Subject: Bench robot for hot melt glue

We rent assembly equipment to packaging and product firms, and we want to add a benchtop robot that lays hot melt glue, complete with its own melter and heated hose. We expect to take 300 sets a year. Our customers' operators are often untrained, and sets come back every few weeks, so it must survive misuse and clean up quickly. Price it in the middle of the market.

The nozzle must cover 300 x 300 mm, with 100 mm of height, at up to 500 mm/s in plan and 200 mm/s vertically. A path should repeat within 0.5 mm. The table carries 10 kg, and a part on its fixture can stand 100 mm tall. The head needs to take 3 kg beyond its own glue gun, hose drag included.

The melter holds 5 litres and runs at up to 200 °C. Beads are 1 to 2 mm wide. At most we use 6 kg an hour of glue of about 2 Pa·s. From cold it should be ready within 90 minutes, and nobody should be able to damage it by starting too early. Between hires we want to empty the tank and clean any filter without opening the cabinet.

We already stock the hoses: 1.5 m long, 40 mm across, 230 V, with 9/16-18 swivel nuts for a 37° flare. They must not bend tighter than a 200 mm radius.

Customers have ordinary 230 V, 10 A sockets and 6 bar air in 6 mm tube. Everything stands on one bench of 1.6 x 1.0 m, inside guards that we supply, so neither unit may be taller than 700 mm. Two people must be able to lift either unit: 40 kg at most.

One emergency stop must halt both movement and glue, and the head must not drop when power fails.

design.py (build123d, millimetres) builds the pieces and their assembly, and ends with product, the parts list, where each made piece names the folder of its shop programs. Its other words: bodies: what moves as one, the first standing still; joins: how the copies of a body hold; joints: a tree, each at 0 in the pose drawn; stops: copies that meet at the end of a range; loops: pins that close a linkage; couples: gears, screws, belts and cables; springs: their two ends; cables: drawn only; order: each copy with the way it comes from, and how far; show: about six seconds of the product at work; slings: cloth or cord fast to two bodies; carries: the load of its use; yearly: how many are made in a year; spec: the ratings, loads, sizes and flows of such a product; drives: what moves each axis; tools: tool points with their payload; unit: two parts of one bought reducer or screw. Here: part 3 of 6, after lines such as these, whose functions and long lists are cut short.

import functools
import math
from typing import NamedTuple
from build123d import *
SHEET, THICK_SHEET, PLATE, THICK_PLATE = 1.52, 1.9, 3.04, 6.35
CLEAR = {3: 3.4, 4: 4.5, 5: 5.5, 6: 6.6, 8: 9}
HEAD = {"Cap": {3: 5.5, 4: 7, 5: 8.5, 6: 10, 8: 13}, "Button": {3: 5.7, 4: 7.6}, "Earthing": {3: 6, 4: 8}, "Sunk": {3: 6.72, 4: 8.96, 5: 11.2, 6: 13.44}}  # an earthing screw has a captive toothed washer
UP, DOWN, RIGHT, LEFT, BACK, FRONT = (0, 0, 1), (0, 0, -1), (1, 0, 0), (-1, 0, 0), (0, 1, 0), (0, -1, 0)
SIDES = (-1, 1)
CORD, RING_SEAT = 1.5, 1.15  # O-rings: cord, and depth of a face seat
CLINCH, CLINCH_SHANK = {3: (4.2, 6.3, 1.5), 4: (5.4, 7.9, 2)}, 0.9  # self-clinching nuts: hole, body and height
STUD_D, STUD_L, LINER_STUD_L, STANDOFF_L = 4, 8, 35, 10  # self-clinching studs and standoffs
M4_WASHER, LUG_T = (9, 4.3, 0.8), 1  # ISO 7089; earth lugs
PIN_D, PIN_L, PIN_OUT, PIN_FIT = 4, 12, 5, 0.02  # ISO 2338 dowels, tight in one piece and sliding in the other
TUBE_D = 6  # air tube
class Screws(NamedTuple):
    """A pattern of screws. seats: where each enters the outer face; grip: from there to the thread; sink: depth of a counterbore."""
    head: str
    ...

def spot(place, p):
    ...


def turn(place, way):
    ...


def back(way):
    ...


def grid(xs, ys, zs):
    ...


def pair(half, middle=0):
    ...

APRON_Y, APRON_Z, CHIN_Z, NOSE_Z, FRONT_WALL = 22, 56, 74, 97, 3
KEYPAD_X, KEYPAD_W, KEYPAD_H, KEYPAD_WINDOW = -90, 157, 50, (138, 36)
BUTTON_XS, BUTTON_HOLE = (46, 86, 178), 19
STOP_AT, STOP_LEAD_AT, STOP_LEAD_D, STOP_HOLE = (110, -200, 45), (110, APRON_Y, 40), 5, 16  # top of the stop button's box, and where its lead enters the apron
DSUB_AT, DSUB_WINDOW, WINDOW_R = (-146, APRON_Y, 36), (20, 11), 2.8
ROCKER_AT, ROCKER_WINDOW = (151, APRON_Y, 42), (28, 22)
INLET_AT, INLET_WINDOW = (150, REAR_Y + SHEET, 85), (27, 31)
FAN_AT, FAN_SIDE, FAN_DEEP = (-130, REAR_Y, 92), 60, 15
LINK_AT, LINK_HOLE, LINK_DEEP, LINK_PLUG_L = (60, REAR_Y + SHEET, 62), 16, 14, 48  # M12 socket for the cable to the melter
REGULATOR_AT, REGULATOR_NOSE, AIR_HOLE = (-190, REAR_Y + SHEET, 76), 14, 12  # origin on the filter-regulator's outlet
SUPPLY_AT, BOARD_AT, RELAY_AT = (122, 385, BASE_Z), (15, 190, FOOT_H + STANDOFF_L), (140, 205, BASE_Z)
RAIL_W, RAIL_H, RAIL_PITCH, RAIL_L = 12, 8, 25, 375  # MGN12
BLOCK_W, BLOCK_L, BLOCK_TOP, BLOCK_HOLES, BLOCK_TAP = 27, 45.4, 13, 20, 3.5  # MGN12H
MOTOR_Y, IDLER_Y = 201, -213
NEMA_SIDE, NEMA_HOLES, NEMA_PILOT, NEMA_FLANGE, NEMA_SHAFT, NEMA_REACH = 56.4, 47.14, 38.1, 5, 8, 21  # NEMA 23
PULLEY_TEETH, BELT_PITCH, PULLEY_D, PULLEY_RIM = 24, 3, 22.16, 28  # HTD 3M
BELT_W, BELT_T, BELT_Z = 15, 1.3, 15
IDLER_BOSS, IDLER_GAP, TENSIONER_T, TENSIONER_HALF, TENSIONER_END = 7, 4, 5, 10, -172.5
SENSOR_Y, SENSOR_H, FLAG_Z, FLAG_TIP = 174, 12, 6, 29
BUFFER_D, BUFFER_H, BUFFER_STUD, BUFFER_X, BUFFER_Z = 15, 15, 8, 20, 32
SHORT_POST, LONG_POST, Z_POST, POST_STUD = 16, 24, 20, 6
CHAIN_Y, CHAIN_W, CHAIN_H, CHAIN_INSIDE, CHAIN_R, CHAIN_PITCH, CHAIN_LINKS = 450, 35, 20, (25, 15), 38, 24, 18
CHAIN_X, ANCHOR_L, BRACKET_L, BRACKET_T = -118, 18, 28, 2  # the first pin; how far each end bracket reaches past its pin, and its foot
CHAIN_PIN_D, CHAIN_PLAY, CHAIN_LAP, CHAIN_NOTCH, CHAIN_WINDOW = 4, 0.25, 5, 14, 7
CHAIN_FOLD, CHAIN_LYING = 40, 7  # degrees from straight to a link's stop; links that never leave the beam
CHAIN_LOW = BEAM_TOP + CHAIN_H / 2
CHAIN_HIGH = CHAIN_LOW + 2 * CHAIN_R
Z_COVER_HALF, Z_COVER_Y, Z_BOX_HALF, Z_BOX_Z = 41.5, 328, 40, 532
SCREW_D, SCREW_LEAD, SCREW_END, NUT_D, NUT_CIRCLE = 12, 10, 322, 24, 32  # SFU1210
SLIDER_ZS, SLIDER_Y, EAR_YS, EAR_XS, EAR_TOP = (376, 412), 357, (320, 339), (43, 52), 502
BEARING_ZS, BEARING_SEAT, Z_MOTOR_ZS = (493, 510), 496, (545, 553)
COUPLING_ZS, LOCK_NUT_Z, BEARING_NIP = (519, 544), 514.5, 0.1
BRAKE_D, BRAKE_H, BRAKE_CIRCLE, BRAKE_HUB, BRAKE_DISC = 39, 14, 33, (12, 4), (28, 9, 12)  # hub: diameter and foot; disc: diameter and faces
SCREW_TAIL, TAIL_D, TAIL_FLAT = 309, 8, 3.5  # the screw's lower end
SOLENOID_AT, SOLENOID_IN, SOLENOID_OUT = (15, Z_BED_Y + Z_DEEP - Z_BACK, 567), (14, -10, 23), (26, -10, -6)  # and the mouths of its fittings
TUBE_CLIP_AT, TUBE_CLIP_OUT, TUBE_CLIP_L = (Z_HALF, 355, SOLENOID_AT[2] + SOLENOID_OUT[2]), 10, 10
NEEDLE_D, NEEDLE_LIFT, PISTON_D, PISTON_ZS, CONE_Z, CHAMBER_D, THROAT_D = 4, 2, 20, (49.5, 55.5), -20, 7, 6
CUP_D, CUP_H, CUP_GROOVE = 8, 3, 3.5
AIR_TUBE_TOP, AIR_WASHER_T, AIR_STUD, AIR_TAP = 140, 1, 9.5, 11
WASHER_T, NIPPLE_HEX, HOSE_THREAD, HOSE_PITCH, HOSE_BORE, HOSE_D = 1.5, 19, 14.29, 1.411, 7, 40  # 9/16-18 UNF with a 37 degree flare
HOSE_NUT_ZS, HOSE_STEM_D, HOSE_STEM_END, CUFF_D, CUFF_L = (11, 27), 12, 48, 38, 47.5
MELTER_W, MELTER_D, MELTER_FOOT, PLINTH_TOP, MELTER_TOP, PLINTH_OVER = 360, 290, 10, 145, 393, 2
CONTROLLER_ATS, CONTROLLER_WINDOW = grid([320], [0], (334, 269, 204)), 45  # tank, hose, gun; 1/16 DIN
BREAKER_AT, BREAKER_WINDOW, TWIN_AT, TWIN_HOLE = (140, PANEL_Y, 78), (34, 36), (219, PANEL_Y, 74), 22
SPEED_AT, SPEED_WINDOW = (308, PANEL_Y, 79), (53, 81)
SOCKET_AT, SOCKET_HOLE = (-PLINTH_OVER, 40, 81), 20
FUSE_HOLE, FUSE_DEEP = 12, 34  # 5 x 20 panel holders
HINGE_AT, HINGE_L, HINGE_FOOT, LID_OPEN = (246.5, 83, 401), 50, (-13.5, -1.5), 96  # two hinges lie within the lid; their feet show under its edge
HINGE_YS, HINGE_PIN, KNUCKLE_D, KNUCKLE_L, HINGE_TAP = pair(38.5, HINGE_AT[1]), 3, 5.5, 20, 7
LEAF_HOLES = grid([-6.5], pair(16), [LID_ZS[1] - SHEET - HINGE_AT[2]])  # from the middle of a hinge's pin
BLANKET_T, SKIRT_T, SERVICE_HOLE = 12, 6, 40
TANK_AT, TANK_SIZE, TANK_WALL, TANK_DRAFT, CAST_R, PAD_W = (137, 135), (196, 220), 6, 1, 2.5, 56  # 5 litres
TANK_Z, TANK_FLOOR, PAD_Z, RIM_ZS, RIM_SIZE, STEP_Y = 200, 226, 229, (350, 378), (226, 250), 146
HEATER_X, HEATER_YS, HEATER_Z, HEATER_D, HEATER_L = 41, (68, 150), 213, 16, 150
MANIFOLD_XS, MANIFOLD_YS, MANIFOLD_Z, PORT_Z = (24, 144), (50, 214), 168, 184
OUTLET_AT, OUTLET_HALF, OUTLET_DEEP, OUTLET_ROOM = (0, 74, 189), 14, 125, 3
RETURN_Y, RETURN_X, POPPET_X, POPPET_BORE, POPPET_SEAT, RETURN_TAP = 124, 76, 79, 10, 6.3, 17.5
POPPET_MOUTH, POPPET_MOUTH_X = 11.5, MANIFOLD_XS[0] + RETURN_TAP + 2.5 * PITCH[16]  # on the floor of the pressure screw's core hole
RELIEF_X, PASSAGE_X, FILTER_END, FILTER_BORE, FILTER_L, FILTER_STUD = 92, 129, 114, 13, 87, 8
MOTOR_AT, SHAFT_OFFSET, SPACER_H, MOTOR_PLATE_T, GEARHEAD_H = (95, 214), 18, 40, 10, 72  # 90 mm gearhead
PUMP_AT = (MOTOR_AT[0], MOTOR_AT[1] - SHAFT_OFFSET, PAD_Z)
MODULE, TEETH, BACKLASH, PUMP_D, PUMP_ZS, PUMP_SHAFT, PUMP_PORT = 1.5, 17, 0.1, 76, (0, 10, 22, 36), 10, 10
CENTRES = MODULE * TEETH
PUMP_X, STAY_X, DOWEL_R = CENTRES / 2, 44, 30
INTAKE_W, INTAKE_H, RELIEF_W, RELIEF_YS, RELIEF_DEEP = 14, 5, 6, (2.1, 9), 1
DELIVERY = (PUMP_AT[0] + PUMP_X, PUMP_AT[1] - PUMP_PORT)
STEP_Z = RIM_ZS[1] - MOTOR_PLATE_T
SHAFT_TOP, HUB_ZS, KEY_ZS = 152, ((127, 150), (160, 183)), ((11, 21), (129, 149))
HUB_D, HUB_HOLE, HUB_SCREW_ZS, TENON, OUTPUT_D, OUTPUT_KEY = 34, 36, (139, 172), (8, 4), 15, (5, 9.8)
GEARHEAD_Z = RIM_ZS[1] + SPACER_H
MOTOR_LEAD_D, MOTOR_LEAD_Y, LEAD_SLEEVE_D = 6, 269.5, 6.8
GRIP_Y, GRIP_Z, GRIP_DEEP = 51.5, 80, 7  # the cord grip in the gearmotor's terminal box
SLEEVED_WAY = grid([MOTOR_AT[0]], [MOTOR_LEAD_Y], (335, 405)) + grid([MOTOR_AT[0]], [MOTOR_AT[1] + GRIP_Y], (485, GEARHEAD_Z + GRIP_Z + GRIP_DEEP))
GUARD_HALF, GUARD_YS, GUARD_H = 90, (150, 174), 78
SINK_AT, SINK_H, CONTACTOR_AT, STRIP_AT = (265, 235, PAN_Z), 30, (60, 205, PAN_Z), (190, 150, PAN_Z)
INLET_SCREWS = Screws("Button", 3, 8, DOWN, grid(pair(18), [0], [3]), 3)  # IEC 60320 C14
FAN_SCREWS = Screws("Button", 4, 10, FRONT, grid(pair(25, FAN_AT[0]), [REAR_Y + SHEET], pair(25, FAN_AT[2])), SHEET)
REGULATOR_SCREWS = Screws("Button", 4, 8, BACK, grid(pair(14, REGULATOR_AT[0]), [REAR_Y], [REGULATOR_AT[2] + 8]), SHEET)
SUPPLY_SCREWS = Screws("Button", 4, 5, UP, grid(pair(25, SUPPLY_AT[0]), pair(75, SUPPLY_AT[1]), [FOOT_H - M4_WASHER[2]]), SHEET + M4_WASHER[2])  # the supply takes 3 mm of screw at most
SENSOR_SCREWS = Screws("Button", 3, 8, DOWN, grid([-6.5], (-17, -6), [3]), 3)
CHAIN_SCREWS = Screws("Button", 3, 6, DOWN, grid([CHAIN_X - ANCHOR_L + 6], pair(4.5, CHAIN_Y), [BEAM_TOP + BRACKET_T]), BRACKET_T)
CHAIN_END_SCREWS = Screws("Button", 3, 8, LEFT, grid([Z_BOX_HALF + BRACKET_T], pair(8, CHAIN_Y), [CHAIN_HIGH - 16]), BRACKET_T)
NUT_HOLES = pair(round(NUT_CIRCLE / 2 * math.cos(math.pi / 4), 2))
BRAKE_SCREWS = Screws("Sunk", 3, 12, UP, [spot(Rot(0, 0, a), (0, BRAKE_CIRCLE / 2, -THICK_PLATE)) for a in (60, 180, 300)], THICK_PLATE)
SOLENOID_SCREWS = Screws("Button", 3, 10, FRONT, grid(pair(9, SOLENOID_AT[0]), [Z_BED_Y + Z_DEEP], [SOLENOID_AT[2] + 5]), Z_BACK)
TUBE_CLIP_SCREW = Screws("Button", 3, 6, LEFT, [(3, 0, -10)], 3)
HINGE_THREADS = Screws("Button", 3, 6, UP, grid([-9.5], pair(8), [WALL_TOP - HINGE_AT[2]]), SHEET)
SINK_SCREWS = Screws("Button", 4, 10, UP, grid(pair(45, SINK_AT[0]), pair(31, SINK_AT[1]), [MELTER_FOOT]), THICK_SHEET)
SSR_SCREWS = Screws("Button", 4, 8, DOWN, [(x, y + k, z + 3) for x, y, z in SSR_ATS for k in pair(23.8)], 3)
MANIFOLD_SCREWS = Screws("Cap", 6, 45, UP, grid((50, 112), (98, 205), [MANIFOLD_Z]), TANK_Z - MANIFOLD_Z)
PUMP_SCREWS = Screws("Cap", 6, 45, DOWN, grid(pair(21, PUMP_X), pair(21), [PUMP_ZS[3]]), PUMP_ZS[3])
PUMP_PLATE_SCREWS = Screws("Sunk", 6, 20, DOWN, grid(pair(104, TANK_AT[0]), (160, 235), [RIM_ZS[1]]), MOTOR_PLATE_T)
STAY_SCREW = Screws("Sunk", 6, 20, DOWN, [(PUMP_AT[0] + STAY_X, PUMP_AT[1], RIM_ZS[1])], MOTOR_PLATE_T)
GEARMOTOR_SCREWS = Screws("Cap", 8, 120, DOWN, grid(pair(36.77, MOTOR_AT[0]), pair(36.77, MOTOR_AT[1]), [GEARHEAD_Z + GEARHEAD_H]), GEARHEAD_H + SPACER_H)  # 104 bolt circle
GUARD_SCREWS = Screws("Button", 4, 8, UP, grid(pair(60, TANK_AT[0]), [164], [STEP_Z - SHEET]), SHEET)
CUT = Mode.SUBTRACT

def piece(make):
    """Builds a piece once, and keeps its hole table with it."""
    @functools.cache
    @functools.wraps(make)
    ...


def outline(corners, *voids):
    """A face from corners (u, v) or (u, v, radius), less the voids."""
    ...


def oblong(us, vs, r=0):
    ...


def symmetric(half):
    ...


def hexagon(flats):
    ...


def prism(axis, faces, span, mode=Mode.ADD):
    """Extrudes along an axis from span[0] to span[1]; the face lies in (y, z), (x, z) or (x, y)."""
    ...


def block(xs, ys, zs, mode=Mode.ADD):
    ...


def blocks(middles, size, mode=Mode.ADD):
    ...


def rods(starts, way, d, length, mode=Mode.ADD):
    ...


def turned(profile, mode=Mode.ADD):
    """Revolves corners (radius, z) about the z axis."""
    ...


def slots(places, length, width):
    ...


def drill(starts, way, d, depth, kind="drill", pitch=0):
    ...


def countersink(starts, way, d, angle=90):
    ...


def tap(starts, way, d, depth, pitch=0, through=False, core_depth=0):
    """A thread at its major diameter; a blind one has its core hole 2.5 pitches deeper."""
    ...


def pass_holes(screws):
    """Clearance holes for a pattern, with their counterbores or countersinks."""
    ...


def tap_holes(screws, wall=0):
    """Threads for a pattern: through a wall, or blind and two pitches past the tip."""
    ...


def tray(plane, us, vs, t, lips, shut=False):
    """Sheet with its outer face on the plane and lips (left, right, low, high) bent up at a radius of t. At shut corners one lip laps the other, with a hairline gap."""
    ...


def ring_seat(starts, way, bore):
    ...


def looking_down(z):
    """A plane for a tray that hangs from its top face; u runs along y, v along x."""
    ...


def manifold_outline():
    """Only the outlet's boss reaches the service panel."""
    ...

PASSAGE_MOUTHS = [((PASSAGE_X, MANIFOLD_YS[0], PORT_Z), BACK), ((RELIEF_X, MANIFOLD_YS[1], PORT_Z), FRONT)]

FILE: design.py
@piece
def make_manifold():
    """The pump delivers round the outside of the filter, and from there to the return valve; only what passes the mesh goes on to the outlet."""
    x0, port, (clean, relief) = MANIFOLD_XS[0], lambda y: [(MANIFOLD_XS[0], y, PORT_Z)], PASSAGE_MOUTHS
    top = [(*DELIVERY, TANK_Z), (RETURN_X, RETURN_Y, TANK_Z)]
    with BuildPart() as part:
        prism("z", manifold_outline(), (MANIFOLD_Z, TANK_Z))
        tap(port(DELIVERY[1]), RIGHT, 20, 14, 1.5, core_depth=FILTER_END - x0)  # filter chamber
        drill(port(DELIVERY[1]), RIGHT, FILTER_BORE, PASSAGE_X - 2 - x0, "flat")  # the filter's open end slides in here
        tap(clean[:1], clean[1], 16, 14, 1.5, core_depth=DELIVERY[1] + 3 - MANIFOLD_YS[0])  # from the filter's bore to the outlet
        tap([OUTLET_AT], RIGHT, 14, 13, 1.5, core_depth=OUTLET_DEEP)
        tap(relief[:1], relief[1], 16, 14, 1.5, core_depth=MANIFOLD_YS[1] - RETURN_Y + 4)  # from the filter chamber to the return valve
        drill(port(RETURN_Y), RIGHT, POPPET_BORE, POPPET_X - x0, "ream")
        tap(port(RETURN_Y), RIGHT, 16, RETURN_TAP)
        countersink([(POPPET_MOUTH_X, RETURN_Y, PORT_Z)], RIGHT, POPPET_MOUTH, 30)  # leads the poppet's ring in at 15 degrees, ISO 3601-2
        drill([(POPPET_X, RETURN_Y, PORT_Z)], RIGHT, POPPET_SEAT, RELIEF_X - POPPET_X - 5)
        drill(top[:1], DOWN, 8, TANK_Z - PORT_Z)
        drill(top[1:], DOWN, 5, TANK_Z - PORT_Z - 2)
        ring_seat(top, DOWN, 10)
        pass_holes(MANIFOLD_SCREWS)
    return part.part


@piece
def make_filter_plug():  # the filter's stud screws into it, so that the two come out as one
    with BuildPart() as part:
        prism("z", hexagon(27), (-12, 12))
        turned([(0, -12), (9, -12), (10, -11), (10, -3), (8.9, -3), (8.9, 0), (16, 0), (16, 9), (13, 12), (0, 12)], Mode.INTERSECT)
        tap([(0, 0, -12)], UP, 6, FILTER_STUD + 2)
    return part.part


@piece
def make_poppet():  # z = 0 on the seat's edge
    r, seat = POPPET_BORE / 2 - 0.025, POPPET_SEAT / 2
    with BuildPart() as part:
        turned([(0, 1.25), (seat - 1.25, 1.25), (seat + 0.6, -0.6), (seat + 0.6, -6), (r - 0.3, -6), (r, -6.3), (r, -8), (3.8, -8), (3.8, -10), (r, -10), (r, -11.7), (r - 0.3, -12), (2.6, -12), (2.6, -15), (0, -15)])
    return part.part


SHAFTS = [(0, 0), (CENTRES, 0)]
DOWELS = [(PUMP_X, -DOWEL_R), (PUMP_X - DOWEL_R, PUMP_PORT)]


def pump_plate(layer):
    low, high = PUMP_ZS[layer:layer + 2]
    rods([(PUMP_X, 0, low)], UP, PUMP_D, high - low)
    drill([(x, y, high) for x, y, _ in PUMP_SCREWS.seats], DOWN, CLEAR[6], high - low)
    drill([(*p, high) for p in DOWELS], DOWN, 5.02 if layer else 4.98, high - low, "ream")
    if layer != 1:
        drill([(*p, high) for p in SHAFTS], DOWN, PUMP_SHAFT, high - low, "ream")


def intake():
    """A channel under the base, from the suction port to past the edge of the tank's pad."""
    return slots([Location((PUMP_X, (PUMP_PORT + PAD_W / 2) / 2), 90)], PAD_W / 2 - PUMP_PORT + INTAKE_W, INTAKE_W)


@piece
def make_pump_base():  # it draws 3 mm above the tank's floor, which leaves about 0.1 litre
    with BuildPart() as part:
        pump_plate(0)
        drill([(PUMP_X, -PUMP_PORT, 0)], UP, 8, PUMP_ZS[1])
        ring_seat([(PUMP_X, -PUMP_PORT, 0)], UP, 10)
        drill([(PUMP_X, PUMP_PORT, 0)], UP, 10, PUMP_ZS[1])
        prism("z", intake(), (0, INTAKE_H), CUT)
    return part.part


@piece
def make_pump_ring():
    high, thick = PUMP_ZS[2], PUMP_ZS[2] - PUMP_ZS[1]
    with BuildPart() as part:
        pump_plate(1)
        drill([(PUMP_X, y, high) for y in pair(PUMP_PORT)], DOWN, 10, thick)
        drill([(*p, high) for p in SHAFTS], DOWN, MODULE * (TEETH + 2) + 0.1, thick, "ream")
    return part.part


def trapping_relief(side):
    """Lets the glue that two pairs of teeth shut in out to the port on its side."""
    return outline(oblong(pair(RELIEF_W / 2, PUMP_X), sorted(side * y for y in RELIEF_YS), 1.5))


@piece
def make_pump_cover():
    top = PUMP_ZS[3]
    with BuildPart() as part:
        pump_plate(2)
        for side in SIDES:
            prism("z", trapping_relief(side), (PUMP_ZS[2], PUMP_ZS[2] + RELIEF_DEEP), CUT)
        tap([(STAY_X, 0, top)], DOWN, 8, top - PUMP_ZS[2], through=True)
    return part.part


def gear_outline():
    """Involute teeth at 20 degrees, the first on the x axis."""
    pitch_r, pressure = MODULE * TEETH / 2, math.radians(20)
    base, tip, root = pitch_r * math.cos(pressure), pitch_r + MODULE, pitch_r - 1.25 * MODULE
    involute = lambda a: math.tan(a) - a
    half = lambda r: (math.pi * MODULE / 2 - BACKLASH) / 2 / pitch_r + involute(pressure) - involute(math.acos(min(base / r, 1)))
    at = lambda r, a: (r * math.cos(a), r * math.sin(a))
    radii, step = [base + (tip - base) * (k / 4) ** 1.5 for k in range(5)], 2 * math.pi / TEETH
    with BuildSketch() as sketch:
        with BuildLine():
            for a in (k * step for k in range(TEETH)):
                for side in SIDES:
                    Line(at(root, a + side * half(base)), at(base, a + side * half(base)))
                    Spline(*[at(r, a + side * half(r)) for r in radii])
                ThreePointArc(at(tip, a - half(tip)), at(tip, a), at(tip, a + half(tip)))
                ThreePointArc(at(root, a + half(base)), at(root, a + step / 2), at(root, a + step - half(base)))
        make_face()
    return sketch.sketch


SIDE_PLAY, KEY_W, KEY_SEAT, KEYWAY_TOP = 0.02, 3, 3.2, 6.4  # DIN 6885, 3 x 3
GEAR_ZS = (PUMP_ZS[1] + SIDE_PLAY, PUMP_ZS[2] - SIDE_PLAY)
JOURNAL_R, PRESS_R = PUMP_SHAFT / 2 - 0.02, PUMP_SHAFT / 2 + 0.015
IDLER_PIN_SEAT = [(JOURNAL_R, PUMP_ZS[1] + 0.5), (PRESS_R, PUMP_ZS[1] + 1), (PRESS_R, PUMP_ZS[2] - 1), (JOURNAL_R, PUMP_ZS[2] - 0.5)]


@piece
def make_pump_gear(keyed):
    with BuildPart() as part:
        prism("z", gear_outline(), GEAR_ZS)
        rods([(0, 0, PUMP_ZS[1])], UP, PUMP_SHAFT, PUMP_ZS[2] - PUMP_ZS[1], CUT)
        if keyed:
            block((0, KEYWAY_TOP), pair(KEY_W / 2), PUMP_ZS[1:3], CUT)
    return part.part


def key_outline(zs):
    return slots([Location((0, sum(zs) / 2), 90)], zs[1] - zs[0], KEY_W)


@piece
def make_pump_shaft():
    r = JOURNAL_R
    with BuildPart() as part:
        turned([(0, 0.5), (r - 0.5, 0.5), (r, 1), (r, SHAFT_TOP - 0.5), (r - 0.5, SHAFT_TOP), (0, SHAFT_TOP)])
        for zs in KEY_ZS:
            prism("x", key_outline(zs), (KEY_SEAT, r + 1), CUT)
    return part.part


@piece
def make_idler_pin():  # pressed into its gear
    r, top = JOURNAL_R, PUMP_ZS[3]
    with BuildPart() as part:
        turned([(0, 0.5), (r - 0.5, 0.5), (r, 1), *IDLER_PIN_SEAT, (r, top - 1), (r - 0.5, top - 0.5), (0, top - 0.5)])
    return part.part


@piece
def make_pump_stay():  # props the plate under the gearmotor
    low, high = PUMP_ZS[3], STEP_Z - PAD_Z
    with BuildPart() as part:
        prism("z", hexagon(13), (low - 11, high))
        turned([(0, low - 11), (3.2, low - 11), (4, low - 10.2), (4, low - 2.5), (3.1, low - 2.5), (3.1, low), (8, low), (8, high), (0, high)], Mode.INTERSECT)
        tap([(0, 0, high)], DOWN, 6, 12)
    return part.part


def pump_plate_outline():
    return outline(oblong(pair(RIM_SIZE[0] / 2, TANK_AT[0]), (STEP_Y + 0.1, TANK_AT[1] + RIM_SIZE[1] / 2), 6))


@piece
def make_pump_plate():
    with BuildPart() as part:
        prism("z", pump_plate_outline(), (STEP_Z, RIM_ZS[1]))
        drill([(*PUMP_AT[:2], RIM_ZS[1])], DOWN, HUB_HOLE, MOTOR_PLATE_T, "flat")
        pass_holes(PUMP_PLATE_SCREWS)
        pass_holes(STAY_SCREW)
        tap_holes(GEARMOTOR_SCREWS, MOTOR_PLATE_T)
        tap_holes(GUARD_SCREWS, MOTOR_PLATE_T)
    return part.part


@piece
def make_pump_guard():  # keeps fingers and unmelted glue from the shaft; the melt passes under it
    with BuildPart() as part:
        tray(looking_down(STEP_Z), GUARD_YS, pair(GUARD_HALF, TANK_AT[0]), SHEET, (GUARD_H, 0, 0, 0))
        pass_holes(GUARD_SCREWS)
    return part.part


# ---------------------------------------------------------------- standard parts
def socket(d, top):
    prism("z", hexagon({3: 2, 4: 2.5, 5: 3, 6: 4, 8: 5, 16: 8}[d]), (top - 0.4 * d, top), CUT)


@piece
def make_screw(head, d, length):
    r, big = d / 2, HEAD[head][d] / 2
    top = {"Cap": d, "Button": 0.55 * d, "Earthing": 0.7 * d, "Sunk": 0}[head]
    crown = {"Cap": [(r, 0), (big, 0), (big, 0.9 * d), (big - 0.1 * d, d)], "Button": [(r, 0), (big, 0), (big, 0.08 * d), (0.8 * big, 0.32 * d), (0.45 * big, top)],
             "Earthing": [(r, 0), (big, 0), (big, 0.15 * d), (0.93 * big, 0.15 * d), (0.76 * big, 0.47 * d), (0.45 * big, top)], "Sunk": [(r, r - big), (big, 0)]}[head]
    with BuildPart() as part:
        turned([(0, -length), (0.78 * r, -length), (r, 0.12 * d - length), *crown, (0, top)])
        socket(d, top)
    return part.part


@piece
def make_set_screw(d, length):
    with BuildPart() as part:
        turned([(0, -length), (0.38 * d, -length), (d / 2, 0.12 * d - length), (d / 2, 0), (0, 0)])
        socket(d, 0)
    return part.part


@piece
def make_nut(flats, d, high):
    with BuildPart() as part:
        prism("z", hexagon(flats), (0, high))
        rods([(0, 0, 0)], UP, d, high, CUT)
    return part.part


@piece
def make_ring(outer, bore, high):
    """Bearing rings, washers, standoffs, pins and threaded rod."""
    with BuildPart() as part:
        turned(oblong((bore / 2, outer / 2), (0, high)))
    return part.part


@piece
def make_u_cup():
    """Its lips look toward -z, and are drawn free. The lower cup faces the glue, the upper one the air."""
    r, rim = NEEDLE_D / 2, CUP_D / 2
    with BuildPart() as part:
        turned([(r + 0.2, 0), (r + 0.65, 0), (r + 0.8, CUP_H / 2), (rim - 0.8, CUP_H / 2), (rim - 0.65, 0), (rim - 0.2, 0), (rim + 0.2, 0.6), (rim + 0.2, 0.8), (rim, 1.1), (rim, CUP_H), (r + 0.1, CUP_H), (r + 0.1, 1.1), (r - 0.2, 0.8), (r - 0.2, 0.6)])
    return part.part


@piece
def make_clinch_nut(d):
    hole, body, high = CLINCH[d]
    with BuildPart() as part:
        turned([(d / 2, -CLINCH_SHANK), (hole / 2, -CLINCH_SHANK), (hole / 2, 0), (body / 2, 0), (body / 2, high), (d / 2, high)])
    return part.part


@piece
def make_stud(length):  # its head is pressed flush into the sheet, and is left undrawn
    r = STUD_D / 2
    with BuildPart() as part:
        turned([(0, 0), (r, 0), (r, length - 0.48), (0.78 * r, length), (0, length)])
    return part.part


@piece
def make_dowel():
    r = PIN_D / 2
    with BuildPart() as part:
        turned([(0, 0), (r - 0.4, 0), (r, 0.4), (r, PIN_L - 0.4), (r - 0.4, PIN_L), (0, PIN_L)])
    return part.part


@piece
def make_fuse_holder():
    with BuildPart() as part:
        turned([(0, -FUSE_DEEP), (5, -FUSE_DEEP), (5, -12), (FUSE_HOLE / 2, -12), (FUSE_HOLE / 2, 0), (7.5, 0), (7.5, 3), (6, 3), (6, 10, 1), (0, 10)])
    return part.part


@piece
def make_grommet(hole, wall):
    r = hole / 2
    with BuildPart() as part:
        turned([(r - 1.5, 0.8), (r + 1.2, 0.8), (r + 1.2, 0), (r, 0), (r, -wall), (r + 1.2, -wall), (r + 1.2, -wall - 0.8), (r - 1.5, -wall - 0.8)])
    return part.part


@piece
def make_blanking_plug():
    r = SERVICE_HOLE / 2
    with BuildPart() as part:
        turned([(0, 2), (r + 2, 2, 1), (r + 2, 0), (r, 0), (r, -SHEET), (r + 1, -SHEET), (r - 0.5, -SHEET - 2), (r - 2.5, -SHEET - 2), (r - 2.5, 0), (0, 0)])
    return part.part


@piece
def make_o_ring(bore):
    with BuildPart() as part:
        Torus((bore + CORD) / 2, CORD / 2)
    return part.part


@piece
def make_foot(d, high, seat, screw):
    with BuildPart() as part:
        turned([(screw, -high), (d / 2 - 2, -high, 2), (d / 2, 0), (CLEAR[screw] / 2, 0), (CLEAR[screw] / 2, -seat), (screw, -seat)])
    return part.part


@piece
def make_key(zs):
    with BuildPart() as part:
        prism("x", key_outline(zs), (KEY_SEAT, KEY_SEAT + KEY_W))
    return part.part


@piece
def make_rail(length):
    holes = grid([0], [RAIL_PITCH * (k + 0.5) - length / 2 for k in range(length // RAIL_PITCH)], [RAIL_H])
    with BuildPart() as part:
        prism("y", symmetric([(6, 0), (6, 4.5), (5, 5), (5, 6.5), (6, 7), (6, RAIL_H)]), pair(length / 2))
        rods(holes, DOWN, 3.5, RAIL_H, CUT)
        rods(holes, DOWN, 6, 4.5, CUT)
    return part.part


RAIL_BLOCK_SCREWS = Screws("Cap", 3, 8, DOWN, grid(pair(BLOCK_HOLES / 2), pair(BLOCK_HOLES / 2), [BLOCK_TOP]), 0)


@piece
def make_rail_block():
    with BuildPart() as part:
        prism("y", symmetric([(6.03, RAIL_H + 0.03), (6.03, 6.98), (5.03, 6.48), (5.03, 5.02), (6.03, 4.52), (6.03, 3), (BLOCK_W / 2, 3), (BLOCK_W / 2, BLOCK_TOP)]), pair(BLOCK_L / 2))
        rods(RAIL_BLOCK_SCREWS.seats, DOWN, 3, BLOCK_TAP, CUT)
    return part.part


@piece
def make_buffer():
    with BuildPart() as part:
        turned([(0, -BUFFER_STUD), (2, -BUFFER_STUD), (2, 0), (BUFFER_D / 2, 0), (BUFFER_D / 2, BUFFER_H, 1), (0, BUFFER_H)])
    return part.part


@piece
def make_buffer_post(length):
    """A hexagon spacer, M4 male and female; z = 0 at its shoulder."""
    with BuildPart() as part:
        prism("z", hexagon(8), (0, length))
        rods([(0, 0, 0)], DOWN, 4, POST_STUD)
        rods([(0, 0, length)], DOWN, 4, BUFFER_STUD + 2, CUT)
    return part.part


@piece
def make_stepper(length):
    """NEMA 23; z = 0 on its face."""
    half, holes = NEMA_SIDE / 2, grid(pair(NEMA_HOLES / 2), pair(NEMA_HOLES / 2), [0])
    with BuildPart() as part:
        prism("z", oblong(pair(half), pair(half), 4), (-length, 0))
        blocks([(x * 1.05, y * 1.05, -(length + NEMA_FLANGE) / 2) for x, y, _ in holes], (11, 11, length - NEMA_FLANGE), CUT)
        rods([(0, 0, 0)], UP, NEMA_PILOT, 1.6)
        rods(holes, DOWN, 5, NEMA_FLANGE, CUT)
        turned([(0, 8 - length), (14.05, 8 - length), (14.05, -8), (4.02, -8), (4.02, 1.6), (0, 1.6)], CUT)
    return part.part


@piece
def make_stepper_rotor(length):
    with BuildPart() as part:
        turned([(0, 8.05 - length), (14, 8.05 - length), (14, -8.05), (NEMA_SHAFT / 2, -8.05), (NEMA_SHAFT / 2, NEMA_REACH), (0, NEMA_REACH)])
        block((-5, -3.5), pair(4), (4, NEMA_REACH), CUT)
    return part.part


PULLEY_SCREW_Z = 2.5


def toothed_rim(hub):
    """24 teeth between two flanges; hub: the corners of what lies within, from the top down."""
    low, high, r = BELT_Z - 8, BELT_Z + 8, PULLEY_D / 2
    turned([(PULLEY_RIM / 2, low - 1), (PULLEY_RIM / 2, low), (r, low), (r, high), (PULLEY_RIM / 2, high), (PULLEY_RIM / 2, high + 1), *hub])
    rods([(p.position.X, p.position.Y, low) for p in PolarLocations(r - 0.3, PULLEY_TEETH).local_locations], UP, 1.9, high - low, CUT)


@piece
def make_pulley():
    with BuildPart() as part:
        toothed_rim([(4, BELT_Z + 9), (4, -1.5), (9, -1.5), (9, BELT_Z - 9)])
        rods([(-9, 0, PULLEY_SCREW_Z)], RIGHT, 4, 6, CUT)
    return part.part


@piece
def make_idler():  # takes two 625 bearings
    high, seat = BELT_Z + 9, 8 - 0.005
    with BuildPart() as part:
        toothed_rim([(seat + 0.4, high), (seat, high - 0.4), (seat, IDLER_BOSS), (7, IDLER_BOSS), (7, BELT_Z - 9)])
    return part.part


@piece
def make_belt():  # its teeth stand 1.2 within this band, 3 clear of the home switch, and are left undrawn
    middle = [Location((0, (MOTOR_Y + IDLER_Y) / 2), 90)]
    with BuildPart() as part:
        for more, mode in ((2 * BELT_T, Mode.ADD), (0, CUT)):
            prism("z", slots(middle, MOTOR_Y - IDLER_Y + PULLEY_D + more, PULLEY_D + more), pair(BELT_W / 2, BELT_Z), mode)
    return part.part


@piece
def make_home_switch():
    with BuildPart() as part:
        block(pair(6.7), (0, 6.5), (0, SENSOR_H))
        block((-10, -3), (-22, 0), (0, 3))
        block(pair(2.5), (0, 6.5), (FLAG_Z - 1, SENSOR_H), CUT)
        rods(SENSOR_SCREWS.seats, DOWN, CLEAR[3], 3, CUT)
    return part.part


@piece
def make_ball_screw():
    top, tail = Z_MOTOR_ZS[1] - NEMA_REACH - 1, TAIL_D / 2 - 0.01
    with BuildPart() as part:
        turned([(0, SCREW_TAIL), (tail - 0.5, SCREW_TAIL), (tail, SCREW_TAIL + 0.5), (tail, SCREW_END), (SCREW_D / 2, SCREW_END), (SCREW_D / 2, BEARING_SEAT), (4, BEARING_SEAT), (4, COUPLING_ZS[0]), (3, COUPLING_ZS[0]), (3, top), (0, top)])
        block((TAIL_FLAT, TAIL_D), pair(TAIL_D), (SCREW_TAIL, SCREW_END - 1), CUT)  # for the brake's hub
    return part.part


@piece
def make_ball_nut():
    z = SLIDER_ZS[0]
    with BuildPart() as part:
        turned([(6.02, z - 10), (20, z - 10), (20, z), (NUT_D / 2 - 0.01, z), (NUT_D / 2 - 0.01, z + 30), (6.02, z + 30)])
        block(pair(20), pair(15), (z - 10, z + 30), Mode.INTERSECT)
        rods(grid(NUT_HOLES, NUT_HOLES, [z]), DOWN, CLEAR[4], 10, CUT)
    return part.part


@piece
def make_beam_coupling():
    low, high = COUPLING_ZS
    with BuildPart() as part:
        turned([(3, low), (10, low), (10, high), (4, high), (4, low + 12.5), (3, low + 12.5)])
        blocks([(k * 4, 0, low + 12.5 + 2 * k) for k in (-1, 1)], (20, 20, 0.8), CUT)
    return part.part


@piece
def make_brake():
    hub, (disc, low, high) = BRAKE_HUB[0] / 2 + 0.5, BRAKE_DISC
    with BuildPart() as part:
        turned([(hub, 0), (BRAKE_D / 2, 0), (BRAKE_D / 2, BRAKE_H), (hub, BRAKE_H), (hub, high + 0.05), (disc / 2 + 0.5, high + 0.05), (disc / 2 + 0.5, low - 0.05), (hub, low - 0.05)])
        rods([(x, y, 0) for x, y, _ in BRAKE_SCREWS.seats], UP, 3, 7, CUT)
    return part.part


@piece
def make_brake_rotor():
    (hub, foot), (disc, low, high) = BRAKE_HUB, BRAKE_DISC
    with BuildPart() as part:
        turned([(TAIL_D / 2, foot), (hub / 2, foot), (hub / 2, low), (disc / 2, low), (disc / 2, high), (hub / 2, high), (hub / 2, BRAKE_H), (TAIL_D / 2, BRAKE_H)])
        block((TAIL_FLAT + 0.02, TAIL_D / 2 + 0.5), pair(2.5), (foot, BRAKE_H))
    return part.part


# A chain link has its origin on its rear pin, x toward its front pin and z toward the inside of the bend.
CHAIN_SIDE = (CHAIN_INSIDE[0] / 2, (CHAIN_INSIDE[0] + CHAIN_W) / 4, CHAIN_W / 2)  # a side's inner face, lap and outer face
CHAIN_ANCHOR, CHAIN_BRACKET = Pos(CHAIN_X, CHAIN_Y, CHAIN_LOW), Pos(Z_BOX_HALF + BRACKET_L, CHAIN_Y, CHAIN_HIGH) * Rot(0, 180, 0)


def chain_frame(side, floor, bar, floor_t=(CHAIN_H - CHAIN_INSIDE[1]) / 2):
    """Two sides, the floor round the outside of the bend, and the bar on its inside. Floors butt when the chain is straight, bars when it is folded."""
    r, ys = CHAIN_H / 2, pair(CHAIN_SIDE[0])
    for s in SIDES:
        prism("y", side, (s * CHAIN_SIDE[0], s * CHAIN_SIDE[2]))
    block(floor, ys, (-r, floor_t - r))
    block(bar, ys, (CHAIN_INSIDE[1] / 2, r))


def chain_tail():
    """Thins the sides from without for the nose of the link before, and leaves the pins. A three-cornered window stays open between that nose and the shoulder."""
    r, lap, floor = CHAIN_H / 2 + CHAIN_PLAY, CHAIN_SIDE[1] - CHAIN_PLAY / 2, -CHAIN_INSIDE[1] / 2
    prism("y", [(CHAIN_NOTCH - CHAIN_WINDOW, floor), (CHAIN_NOTCH, floor), (r + 0.5, 0)], pair(CHAIN_W), CUT)
    for s in SIDES:
        prism("y", [(-r, -r), (CHAIN_NOTCH, -r), (r - 1, 0), (CHAIN_LAP, 0), (CHAIN_LAP, r), (-r, r)], (s * lap, s * CHAIN_W), CUT)
        rods([(0, s * lap, 0)], (0, s, 0), 2 * r, CHAIN_W, CUT)
        rods([(0, s * lap, 0)], (0, s, 0), CHAIN_PIN_D - 0.2, CHAIN_SIDE[2] - lap - 0.5)


def chain_nose(x):
    """Thins the sides from within for the tail of the next link, and bores them for its pins."""
    r, lap = CHAIN_H / 2 + CHAIN_PLAY, CHAIN_SIDE[1] + CHAIN_PLAY / 2
    for s in SIDES:
        block((x - CHAIN_LAP, x + r), (s * (CHAIN_SIDE[0] - CHAIN_PLAY), s * lap), pair(r), CUT)
        rods([(x, s * lap, 0)], (0, -s, 0), 2 * r, lap - CHAIN_SIDE[0] + CHAIN_PLAY, CUT)
    rods([(x, -CHAIN_W / 2, 0)], BACK, CHAIN_PIN_D, CHAIN_W, CUT)


FLOOR_GAP, BAR_GAP = 0.1, CHAIN_H / 2 * math.tan(math.radians(CHAIN_FOLD / 2))


@piece
def make_chain_link():
    with BuildPart() as part:
        chain_frame(slots([(CHAIN_PITCH / 2, 0)], CHAIN_PITCH + CHAIN_H, CHAIN_H), (FLOOR_GAP, CHAIN_PITCH - FLOOR_GAP), (BAR_GAP, CHAIN_PITCH - BAR_GAP))
        chain_tail()
        chain_nose(CHAIN_PITCH)
    return part.part


def bracket_side(reach):
    with BuildSketch() as sketch:
        Circle(CHAIN_H / 2)
        with Locations((reach / 2, 0)):
            Rectangle(abs(reach), CHAIN_H)
    return sketch.sketch

@piece
def make_chain_anchor():
    screws = CHAIN_SCREWS.moved(CHAIN_ANCHOR.inverse())
    with BuildPart() as part:
        chain_frame(bracket_side(-ANCHOR_L), (-ANCHOR_L, -FLOOR_GAP), (-BAR_GAP - 4, -BAR_GAP), BRACKET_T)
        chain_nose(0)
        block((-ANCHOR_L, -CHAIN_H / 2), pair(CHAIN_W / 2), (CHAIN_H / 4, CHAIN_H / 2), CUT)
        rods(screws.seats, screws.way, CLEAR[3], BRACKET_T, CUT)
    return part.part


@piece
def make_chain_bracket():  # its foot hangs down the side of the Z box
    screws = CHAIN_END_SCREWS.moved(CHAIN_BRACKET.inverse())
    with BuildPart() as part:
        chain_frame(bracket_side(BRACKET_L), (FLOOR_GAP, BRACKET_L), (BAR_GAP, BRACKET_L))
        chain_tail()
        block((BRACKET_L - BRACKET_T, BRACKET_L), pair(CHAIN_W / 2), (CHAIN_H / 2, CHAIN_H + 1))
        rods(screws.seats, screws.way, CLEAR[3], BRACKET_T, CUT)
    return part.part


# Panel parts stand on z = 0, the panel's outer face, and look along +z.
KEYS = [(-66, 10), (-66, -3), (-46, -14), (-24, -14)] + [(17 * k, v) for k in range(4) for v in (13, -13)] + [(6 + 17 * k, 0) for k in range(3)]
KEYPAD_DISPLAY, CONTROLLER_DISPLAY, CONTROLLER_KEYS = ((-52, -18), (-6, 11), (1.5, 3)), (pair(22), (-8, 22), (4.5, 6)), grid([10.5 * (k - 1.5) for k in range(4)], [-14.5], [0])


@piece
def make_keypad():
    with BuildPart() as part:
        prism("z", oblong(pair(KEYPAD_W / 2), pair(KEYPAD_H / 2), 3), (0, 3))
        prism("z", oblong(pair(KEYPAD_WINDOW[0] / 2 - 0.5), pair(KEYPAD_WINDOW[1] / 2 - 0.5), 4), (-12, 0))
        prism("z", outline(*[oblong(pair(KEYPAD_W / 2 - k), pair(KEYPAD_H / 2 - k), 3 - k) for k in (0, 1.2)]), (3, 3.8))  # rim
        block(*KEYPAD_DISPLAY, CUT)
        rods(grid(pair(74), pair(20), [0]), UP, CLEAR[3], 3, CUT)
    return part.part


@piece
def make_keypad_key():
    with BuildPart() as part:
        prism("z", oblong(pair(6.5), pair(4.5), 2), (3, 3.8))
    return part.part


@piece
def make_display(xs, ys, zs):
    with BuildPart() as part:
        block(xs, ys, zs)
    return part.part


@piece
def make_push_button():
    with BuildPart() as part:
        turned([(0, -30), (8, -30), (8, -14), (BUTTON_HOLE / 2, -14), (BUTTON_HOLE / 2, 0), (11, 0), (11, 0.6), (9, 2), (7.5, 2), (7.5, 1), (7, 1), (7, 2), (0, 2)])
    return part.part


@piece
def make_stop_body():  # a box that two screws fix outside the guards
    with BuildPart() as part:
        prism("z", oblong(pair(36), pair(27), 4), (-STOP_AT[2], 0))
        turned([(0, -1), (10, -1), (10, 4), (6, 4), (6, 10), (0, 10)])
        rods(grid(pair(30), [0], [0]), DOWN, CLEAR[4], STOP_AT[2], CUT)
    return part.part


@piece
def make_stop_gland():
    with BuildPart() as part:
        prism("z", hexagon(22), (0, 5))
        turned([(0, -9), (STOP_HOLE / 2, -9), (STOP_HOLE / 2, 14), (6, 19), (0, 19)])
        rods([(0, 0, -9)], UP, STOP_LEAD_D + 0.2, 28, CUT)
    return part.part


@piece
def make_stop_head():
    with BuildPart() as part:
        turned([(0, 10), (9, 10), (15, 13), (15, 19, 2), (9, 22, 8), (0, 22)])
    return part.part


@piece
def make_rocker_frame():
    w, h = ROCKER_WINDOW
    with BuildPart() as part:
        block(pair(16), pair(12.5), (0, 2))
        prism("z", oblong(pair(w / 2 - 0.1), pair(h / 2 - 0.1), WINDOW_R), (-20, 0))
        prism("y", symmetric([(w / 2 + 0.4, -FRONT_WALL), (w / 2 - 0.2, -10)]), pair(4))  # barbs on two sprung arms
        blocks(grid(pair(w / 2 - 1.6), [0], [-8]), (1.4, 10, 14), CUT)
        blocks(grid(pair(w / 2 - 1), pair(4.5), [-8]), (2.4, 1, 14), CUT)
        blocks(grid(pair(w / 2 - 1), [0], [-1.5]), (2.4, 10, 1), CUT)
    return part.part


@piece
def make_rocker_key():
    with BuildPart() as part:
        prism("y", [(-10.5, 2), (10.5, 2), (10.5, 7), (0, 4), (-10.5, 3)], pair(9))
    return part.part


@piece
def make_dsub():
    with BuildPart() as part:
        prism("z", oblong(pair(15.4), pair(6.25), 1.5), (0, 1))
        prism("z", [(-7.2, -4, 2), (7.2, -4, 2), (8.6, 4, 2), (-8.6, 4, 2)], (1, 7))
        prism("z", oblong(pair(9.5), pair(5), 2.5), (-9, 0))
        rods([(2.77 * (k - n / 2), v, 7) for n, v in ((4, 1.42), (3, -1.42)) for k in range(n + 1)], DOWN, 1.1, 4, CUT)
        rods(grid(pair(12.5), [0], [0]), UP, 3.2, 1, CUT)
    return part.part


@piece
def make_mains_inlet():
    w, h = INLET_WINDOW
    with BuildPart() as part:
        prism("z", oblong(pair(23), pair(17.5), 5), (0, 3))
        prism("z", oblong(pair(w / 2 - 0.3), pair(h / 2 - 0.3), 1), (-24, 0))
        prism("z", symmetric([(12, -3), (12, 9), (8, 13)]), (-13, 3), CUT)
        blocks([(-7, 3, -7), (0, 7, -7), (7, 3, -7)], (2, 4, 12))
        block(pair(12), (-14, -6), (2, 3), CUT)  # fuse drawer
        rods(INLET_SCREWS.seats, DOWN, CLEAR[3], 3, CUT)
    return part.part


FAN_THREADS = FAN_SCREWS.moved(Pos(*back(FAN_AT)))


@piece
def make_fan():
    with BuildPart() as part:
        prism("y", oblong(pair(FAN_SIDE / 2), pair(FAN_SIDE / 2), 4), (-FAN_DEEP, 0))
        rods([(0, 0, 0)], FRONT, FAN_SIDE - 4, FAN_DEEP, CUT)
        rods([(0, -1, 0)], FRONT, 24, FAN_DEEP - 2)
        blocks([Location((0, -FAN_DEEP / 2, 0), (0, a, 0)) for a in (0, 60, 120)], (FAN_SIDE - 3, 8, 2))
        rods(grid(pair(25), [0], pair(25)), FRONT, 4, FAN_DEEP, CUT)
    return part.part


SUPPLY_THREADS = SUPPLY_SCREWS.moved(Pos(*back(SUPPLY_AT)))


@piece
def make_power_supply():
    with BuildPart() as part:
        block(pair(57.5), pair(107.5), (0, 30))
        block(pair(55), (-107.5, -92), (18, 30), CUT)
        blocks(grid([9.5 * k for k in range(-4, 5)], [-100], [20]), (1.2, 14, 6))
        blocks(grid([8 * k for k in range(-5, 6)], (-50, 0, 50), [30]), (3, 36, 2), CUT)
        rods([(x, y, 0) for x, y, _ in SUPPLY_THREADS.seats], UP, 4, 6, CUT)
    return part.part


@piece
def make_driver():
    with BuildPart() as part:
        block((-38, 38), pair(60), (0, 3))
        block((-38, 30), pair(51), (3, 34))
        block((30, 38), pair(45), (10, 24))
        blocks(grid([-30], [8 * k for k in range(-5, 6)], [20]), (16, 4, 28), CUT)
        rods(grid([0], pair(56), [0]), UP, CLEAR[3], 3, CUT)
    return part.part


@piece
def make_flanged_unit(size, tabs, flange, screw):
    """Relays, timer and contactor: a case with terminal steps, on a flange with two holes."""
    w, d, h = size
    with BuildPart() as part:
        block(pair(w / 2), pair(tabs + 5), (0, flange))
        block(pair(w / 2), pair(d / 2), (flange, h - 6))
        block(pair(w / 2), pair(d / 4), (h - 6, h))
        rods(grid([0], pair(tabs), [0]), UP, CLEAR[screw], flange, CUT)
    return part.part


SAFETY_RELAY, SOLID_RELAY, CONTACTOR = ((45, 60, 60), 36, 3, 3), ((45, 38, 26), 23.8, 3, 4), ((45, 68, 76), 40, 4, 4)
TIMER, LINK_RELAY = ((36, 50, 58), 31, 4, 4), ((22, 50, 50), 31, 4, 4)


SINK_THREADS = [(screws.moved(Pos(*back(SINK_AT))), deep) for screws, deep in ((SINK_SCREWS, 10), (SSR_SCREWS, 6))]


@piece
def make_heat_sink():
    """Fins hang from a plate that carries the relays; the two outer legs are tapped."""
    top = SINK_H - 6
    fins = [(u + s * w, z) for u in (6, 17) for s, w, z in ((-1, 1.6, top), (-1, 1, 2), (1, 1, 2), (1, 1.6, top))]
    with BuildPart() as part:
        prism("x", symmetric(fins + [(27.5, top), (27.5, 0), (34.5, 0), (34.5, SINK_H, 1)]), pair(75))
        for screws, deep in SINK_THREADS:
            rods(screws.seats, screws.way, screws.d, screws.grip + deep, CUT)
    return part.part


@piece
def make_terminal_strip():
    with BuildPart() as part:
        block(pair(86), pair(14), (0, 4))
        block(pair(73), pair(14), (4, 14))
        blocks(grid([12 * k for k in range(-6, 7)], [0], [17]), (2, 28, 6))
        rods(grid(pair(80), [0], [0]), UP, CLEAR[4], 4, CUT)
    return part.part


@piece
def make_earth_lug(d):
    with BuildPart() as part:
        prism("z", oblong(pair(d), (-d, d + 5), d - 0.5), (0, LUG_T))
        block(pair(1.8), (d + 2, d + 7), (0, 3.6))
        rods([(0, 0, 0)], UP, CLEAR[d], LUG_T, CUT)
    return part.part


SOLENOID_THREADS = SOLENOID_SCREWS.moved(Pos(*back(SOLENOID_AT)))


@piece
def make_solenoid():
    """Air comes in at the elbow on top and leaves at the side; the coil hangs below."""
    x, y, z = SOLENOID_IN
    with BuildPart() as part:
        block(pair(18), (-22, 0), pair(12))
        block(pair(11), (-24, -2), (-34, -12))
        block((x - 24, x - 14), pair(5, y), (12, z + 5))
        rods([SOLENOID_IN, SOLENOID_OUT], LEFT, 9.5, 15)
        rods([SOLENOID_IN, SOLENOID_OUT], LEFT, TUBE_D, 12, CUT)
        rods([(x, 0, z) for x, _, z in SOLENOID_THREADS.seats], FRONT, 3, 6, CUT)
    return part.part


REGULATOR_THREADS = REGULATOR_SCREWS.moved(Pos(*back(REGULATOR_AT)))


@piece
def make_regulator():
    """Shop air comes in at the left; the outlet looks through the rear panel."""
    half = 20
    with BuildPart() as part:
        prism("z", oblong(pair(half), (0, 2 * half), 2), (-12, 18))
        rods([(0, half, 18)], UP, 28, 34)  # knob
        rods([(0, half, -12)], DOWN, 32, 44)  # bowl
        rods([(0, half, -56)], DOWN, 9, 8)  # drain
        rods([(0, 2 * half, 3)], BACK, 28, 12)  # gauge
        for mouth, way in (((0, -REGULATOR_NOSE, 0), BACK), ((-half - REGULATOR_NOSE, half, 0), RIGHT)):
            rods([mouth], way, 11, REGULATOR_NOSE)
            rods([mouth], way, TUBE_D, 12, CUT)
        rods([(x, 0, z) for x, _, z in REGULATOR_THREADS.seats], BACK, 4, 8, CUT)
    return part.part


@piece
def make_tube_clip():
    with BuildPart() as part:
        prism("y", [(0, -15), (3, -15), (3, -5), (TUBE_CLIP_OUT + 5, -5, 4), (TUBE_CLIP_OUT + 5, 5, 4), (0, 5)], pair(TUBE_CLIP_L / 2))
        rods([(TUBE_CLIP_OUT, -TUBE_CLIP_L / 2, 0)], BACK, TUBE_D, TUBE_CLIP_L, CUT)
        rods(TUBE_CLIP_SCREW.seats, LEFT, CLEAR[3], 3, CUT)
    return part.part


@piece
def make_link_socket():
    with BuildPart() as part:
        turned([(0, -LINK_DEEP), (LINK_HOLE / 2, -LINK_DEEP), (LINK_HOLE / 2, 0), (10, 0), (10, 3), (6, 3), (6, 13), (0, 13)])
    return part.part


@piece
def make_link_plug():
    with BuildPart() as part:
        turned([(6, 4), (7.5, 4), (7.5, 16), (6.5, 16), (6.5, 36), (4, LINK_PLUG_L), (0, LINK_PLUG_L), (0, 13), (6, 13)])
    return part.part


@piece
def make_push_in():
    with BuildPart() as part:
        prism("z", hexagon(15), (2, 15))
        turned([(4, 0), (6, 0), (6, 27), (4.5, 27), (4.5, 28.5), (6, 28.5), (6, 30), (3, 30), (3, 12), (2, 12), (2, AIR_TAP), (4, AIR_TAP)])
        rods([(0, 0, 0)], UP, 8, AIR_TAP, CUT)
        rods([(0, 0, 0)], UP, 4, 30, CUT)
    return part.part


@piece
def make_conduit_gland():
    with BuildPart() as part:
        prism("z", hexagon(14), (0, 8))
        turned([(0, -6), (6, -6), (6, 0), (7, 8), (7, 11), (5, 17), (0, 17)])
        rods([(0, 0, -6)], UP, 9, 23, CUT)
    return part.part


@piece
def make_hose_nut():
    """The swivel nut on its stem; z = 0 at the nipple's shoulder."""
    r, bore, (low, high) = HOSE_THREAD / 2, HOSE_BORE / 2, HOSE_NUT_ZS
    with BuildPart() as part:
        prism("z", hexagon(NIPPLE_HEX), (low, HOSE_STEM_END))
        turned([(r, low), (9.3, low), (11.3, low + 1.2), (11.3, high - 1.2), (9.3, high), (HOSE_STEM_D / 2, high), (HOSE_STEM_D / 2, HOSE_STEM_END),
                (bore, HOSE_STEM_END), (bore, 23), (6.1 - 3 * math.tan(math.radians(37)), 23), (6.1, 20), (r, 20)], Mode.INTERSECT)
    return part.part


def cuff_place(start, slant):
    return Pos(0, 0, start) * Rot(0, slant, 0)


@piece
def make_hose_end(start, slant):
    """The cuff; z = 0 on its face toward the nut."""
    nut = cuff_place(start, slant).inverse()
    with BuildPart() as part:
        turned([(HOSE_BORE / 2, 0), (CUFF_D / 2, 0, 4), (CUFF_D / 2, CUFF_L), (HOSE_BORE / 2, CUFF_L)])
        rods([spot(nut, (0, 0, 0))], turn(nut, UP), HOSE_STEM_D, HOSE_STEM_END, CUT)
    return part.part


@piece
def make_connector():
    """The gun's plug in the hose's flanged socket."""
    with BuildPart() as part:
        turned([(0, 0), (6, 0), (9, 10), (9, 13), (12, 16), (12, 30), (14, 30), (14, 46), (11, 46), (11, 68), (8, 76), (8, 88), (0, 88)])
        prism("z", oblong(pair(16), pair(16), 3), (47, 50))
        blocks([(0, 0, 5), (0, 0, 82)], (24, 9, 6))
    return part.part


@piece
def make_hose_socket():
    with BuildPart() as part:
        turned([(0, -16), (SOCKET_HOLE / 2, -16), (SOCKET_HOLE / 2, 0), (13, 0), (13, 3), (10, 3), (10, 14), (0, 14)])
    return part.part


@piece
def make_hose_plug():
    with BuildPart() as part:
        turned([(10, 4), (12.5, 4), (12.5, 20), (14.5, 20), (14.5, 30), (12, 32), (11, 42), (7.5, 50), (7.5, 60), (0, 60), (0, 14), (10, 14)])
        blocks([(0, 0, 53)], (23, 9, 6))
    return part.part


@piece
def make_controller():
    half = CONTROLLER_WINDOW / 2 - 0.2
    with BuildPart() as part:
        prism("z", oblong(pair(24), pair(24), 1.5), (0, 6))
        block(pair(half), pair(half), (-78, 0))
        block(*CONTROLLER_DISPLAY, CUT)
    return part.part


@piece
def make_controller_key():
    with BuildPart() as part:
        prism("z", oblong(pair(4.5), pair(3.5), 2), (6, 7))
    return part.part


@piece
def make_panel_clip():
    half = CONTROLLER_WINDOW / 2 - 0.2
    with BuildPart() as part:
        prism("z", outline(oblong(pair(26), pair(26), 2), oblong(pair(half), pair(half))), (-SHEET - 12, -SHEET))
    return part.part


BREAKER_THREADS = Screws("Button", 3, 8, DOWN, grid([0], pair(31), [0]), THICK_SHEET)


@piece
def make_breaker():
    with BuildPart() as part:
        block(pair(18), pair(38), (-60, -THICK_SHEET))
        block(pair(BREAKER_WINDOW[0] / 2 - 0.3), pair(BREAKER_WINDOW[1] / 2 - 0.3), (-THICK_SHEET, 2))
        block(pair(6), pair(12), (0, 2), CUT)
        prism("x", [(-10, 0), (10, 0), (11, 12, 2), (5, 13, 2)], pair(4))
        rods([(x, y, -THICK_SHEET) for x, y, _ in BREAKER_THREADS.seats], DOWN, 3, 8, CUT)
    return part.part


@piece
def make_twin_body():
    with BuildPart() as part:
        prism("z", slots([(0, 0)], 54, 29), (0, 10))
        turned([(0, -48), (10, -48), (10, -14), (TWIN_HOLE / 2, -14), (TWIN_HOLE / 2, 0), (0, 0)])
    return part.part


@piece
def make_twin_key():
    with BuildPart() as part:
        prism("z", [(7.5, -12), (24.5, -12, 11.9), (24.5, 12, 11.9), (7.5, 12)], (10, 13))
    return part.part


@piece
def make_twin_lamp():
    with BuildPart() as part:
        block(pair(7), pair(12), (10, 13))
        rods([(0, 0, 13)], DOWN, 8, 0.6, CUT)
    return part.part


@piece
def make_speed_controller():
    dial = (0, 14, 4)
    with BuildPart() as part:
        prism("z", oblong(pair(30), pair(50), 2), (0, 4))
        block(pair(SPEED_WINDOW[0] / 2 - 0.3), pair(SPEED_WINDOW[1] / 2 - 0.3), (-100, 0))
        rods([dial], UP, 17, 13)
        blocks([Location(dial, (0, 0, a)) * Pos(0, 13, 0) for a in range(-125, 126, 25)], (0.8, 4, 0.8), CUT)  # the dial's ticks
        block(pair(8), pair(11, -15), (4, 6))
        prism("x", [(-22, 6), (-8, 6), (-8, 10), (-22, 7)], pair(5))
        rods(grid([0], pair(45), [0]), UP, CLEAR[3], 4, CUT)
    return part.part


@piece
def make_star_knob():
    with BuildPart() as part:
        turned([(3, 0), (8, 0), (8, 9), (20, 11), (20, 20, 2), (0, 20), (0, 13), (3, 13)])
        rods([(p.position.X, p.position.Y, 9) for p in PolarLocations(22, 7).local_locations], UP, 12, 11, CUT)
    return part.part


@piece
def make_hinge_block():
    """Origin on the pin. It stands on the melter's top, and is hollowed for the lid's edge to swing under the knuckles."""
    (heel, toe), low, r, throat = HINGE_FOOT, MELTER_TOP - HINGE_AT[2], KNUCKLE_D / 2, -5
    with BuildPart() as part:
        prism("y", [(heel, low), (toe, low), (toe, low + 1.6), (throat, low + 3.4), (throat, -2), (0, -2), (0, r), (heel, r, 2)], pair(HINGE_L / 2))
        rods([(0, -HINGE_L / 2, 0)], BACK, KNUCKLE_D, HINGE_L)
        block((throat, r), pair(KNUCKLE_L / 2), pair(r), CUT)
        rods([(0, -HINGE_L / 2, 0)], BACK, HINGE_PIN - 0.05, HINGE_L)
        rods(HINGE_THREADS.seats, UP, HINGE_THREADS.d, SHEET + HINGE_TAP, CUT)
    return part.part


@piece
def make_hinge_leaf():
    """Origin on the pin. It rises within the lid's edge, and turns in under its top"""
    r, top, heel = KNUCKLE_D / 2, LEAF_HOLES[0][2], HINGE_FOOT[0]
    with BuildPart() as part:
        prism("y", [(r, 0), (r, top, 2 * SHEET), (heel, top), (heel, top - SHEET), (r - SHEET, top - SHEET, SHEET), (r - SHEET, 0)], pair(HINGE_L / 2))
        for s in SIDES:
            block(pair(r), (s * (KNUCKLE_L / 2 - 0.1), s * HINGE_L / 2), (0, r + 1), CUT)
        rods([(0, 0.1 - KNUCKLE_L / 2, 0)], BACK, KNUCKLE_D, KNUCKLE_L - 0.2)
        rods([(0, -HINGE_L / 2, 0)], BACK, HINGE_PIN, HINGE_L, CUT)
        rods(LEAF_HOLES, DOWN, CLEAR[STUD_D], SHEET, CUT)
    return part.part


@piece
def make_gearmotor():
    """90 W with a 25:1 gearhead; z = 0 on the gearhead's face."""
    with BuildPart() as part:
        prism("z", oblong(pair(45), pair(45), 6), (0, GEARHEAD_H))
        turned([(0, GEARHEAD_H), (41, GEARHEAD_H), (41, 160), (45, 160), (45, 202, 6), (0, 202)])
        blocks([Location((0, 0, 118), (0, 0, a)) for a in range(0, 180, 15)], (89, 3, 84))
        block(pair(16), (40, 58), (GRIP_Z, 112))  # terminal box
        rods([(0, GRIP_Y, GRIP_Z)], UP, LEAD_SLEEVE_D - 0.08, GRIP_DEEP, CUT)
        rods([(0, -SHAFT_OFFSET, 0)], DOWN, 34, 4)
        rods([(0, -SHAFT_OFFSET, -4)], UP, OUTPUT_D + 0.04, 14, CUT)
        rods([(0, -SHAFT_OFFSET, 10)], UP, 30.1, 20, CUT)
        rods([(x - MOTOR_AT[0], y - MOTOR_AT[1], 0) for x, y, _ in GEARMOTOR_SCREWS.seats], UP, 8.5, GEARHEAD_H, CUT)
    return part.part


@piece
def make_motor_lead_sleeve():  # covers the lead past the top's cut edge and the tank's rim
    with BuildPart() as part:
        for d, mode in ((LEAD_SLEEVE_D, Mode.ADD), (MOTOR_LEAD_D, CUT)):
            with BuildSketch(*[Plane(origin=p) for p in SLEEVED_WAY]):
                Circle(d / 2)
            loft(ruled=True, mode=mode)
    return part.part


@piece
def make_gearmotor_shaft():
    face, r = GEARHEAD_Z - PAD_Z, OUTPUT_D / 2 - 0.01
    with BuildPart() as part:
        turned([(0, SHAFT_TOP + 3), (r, SHAFT_TOP + 3), (r, face + 10.05), (15, face + 10.05), (15, face + 29.95), (0, face + 29.95)])
        block((0, OUTPUT_KEY[1] - 0.3), pair(OUTPUT_KEY[0] / 2 - 0.01), HUB_ZS[1])
    return part.part


def tenon(upper, play=0):
    """The two hubs' tenons lie at right angles, so that the disc between them takes up 0.5 mm of offset."""
    across, z = (pair(HUB_D / 2), pair(TENON[0] / 2 + play)), HUB_ZS[upper][not upper]
    return (*across[::SIDES[not upper]], (z, z + SIDES[not upper] * (TENON[1] + 10 * play)))


@piece
def make_coupling_hub(upper):
    bore, (key_w, key_top) = (OUTPUT_D, OUTPUT_KEY) if upper else (PUMP_SHAFT, (KEY_W, KEYWAY_TOP))
    (low, inner_low), (inner_high, high) = HUB_ZS
    with BuildPart() as part:
        block(pair(HUB_D / 2), pair(HUB_D / 2), HUB_ZS[upper])
        block(*tenon(upper))
        turned([(bore / 2, low), (HUB_D / 2, low), (HUB_D / 2, high), (bore / 2, high), (bore / 2, inner_high), (9, inner_high), (9, inner_low), (bore / 2, inner_low)], Mode.INTERSECT)
        block((0, key_top), pair(key_w / 2), HUB_ZS[upper], CUT)
        rods([(0, 0, HUB_SCREW_ZS[upper])], FRONT, 5, HUB_D / 2, CUT)
    return part.part


@piece
def make_coupling_disc():
    with BuildPart() as part:
        turned(oblong((9, HUB_D / 2), (HUB_ZS[0][1], HUB_ZS[1][0] - 0.2)))
        for upper in (False, True):
            block(*tenon(upper, 0.02), CUT)
    return part.part


@piece
def make_tank_heater():
    with BuildPart() as part:
        rods([(-10, 0, 0)], RIGHT, HEATER_D - 0.1, HEATER_L + 10)
        prism("x", oblong((-10, 22), pair(10), 5), (-1.5, 0))
        rods([(-1.5, 16, 0)], RIGHT, CLEAR[4], 1.5, CUT)
    return part.part
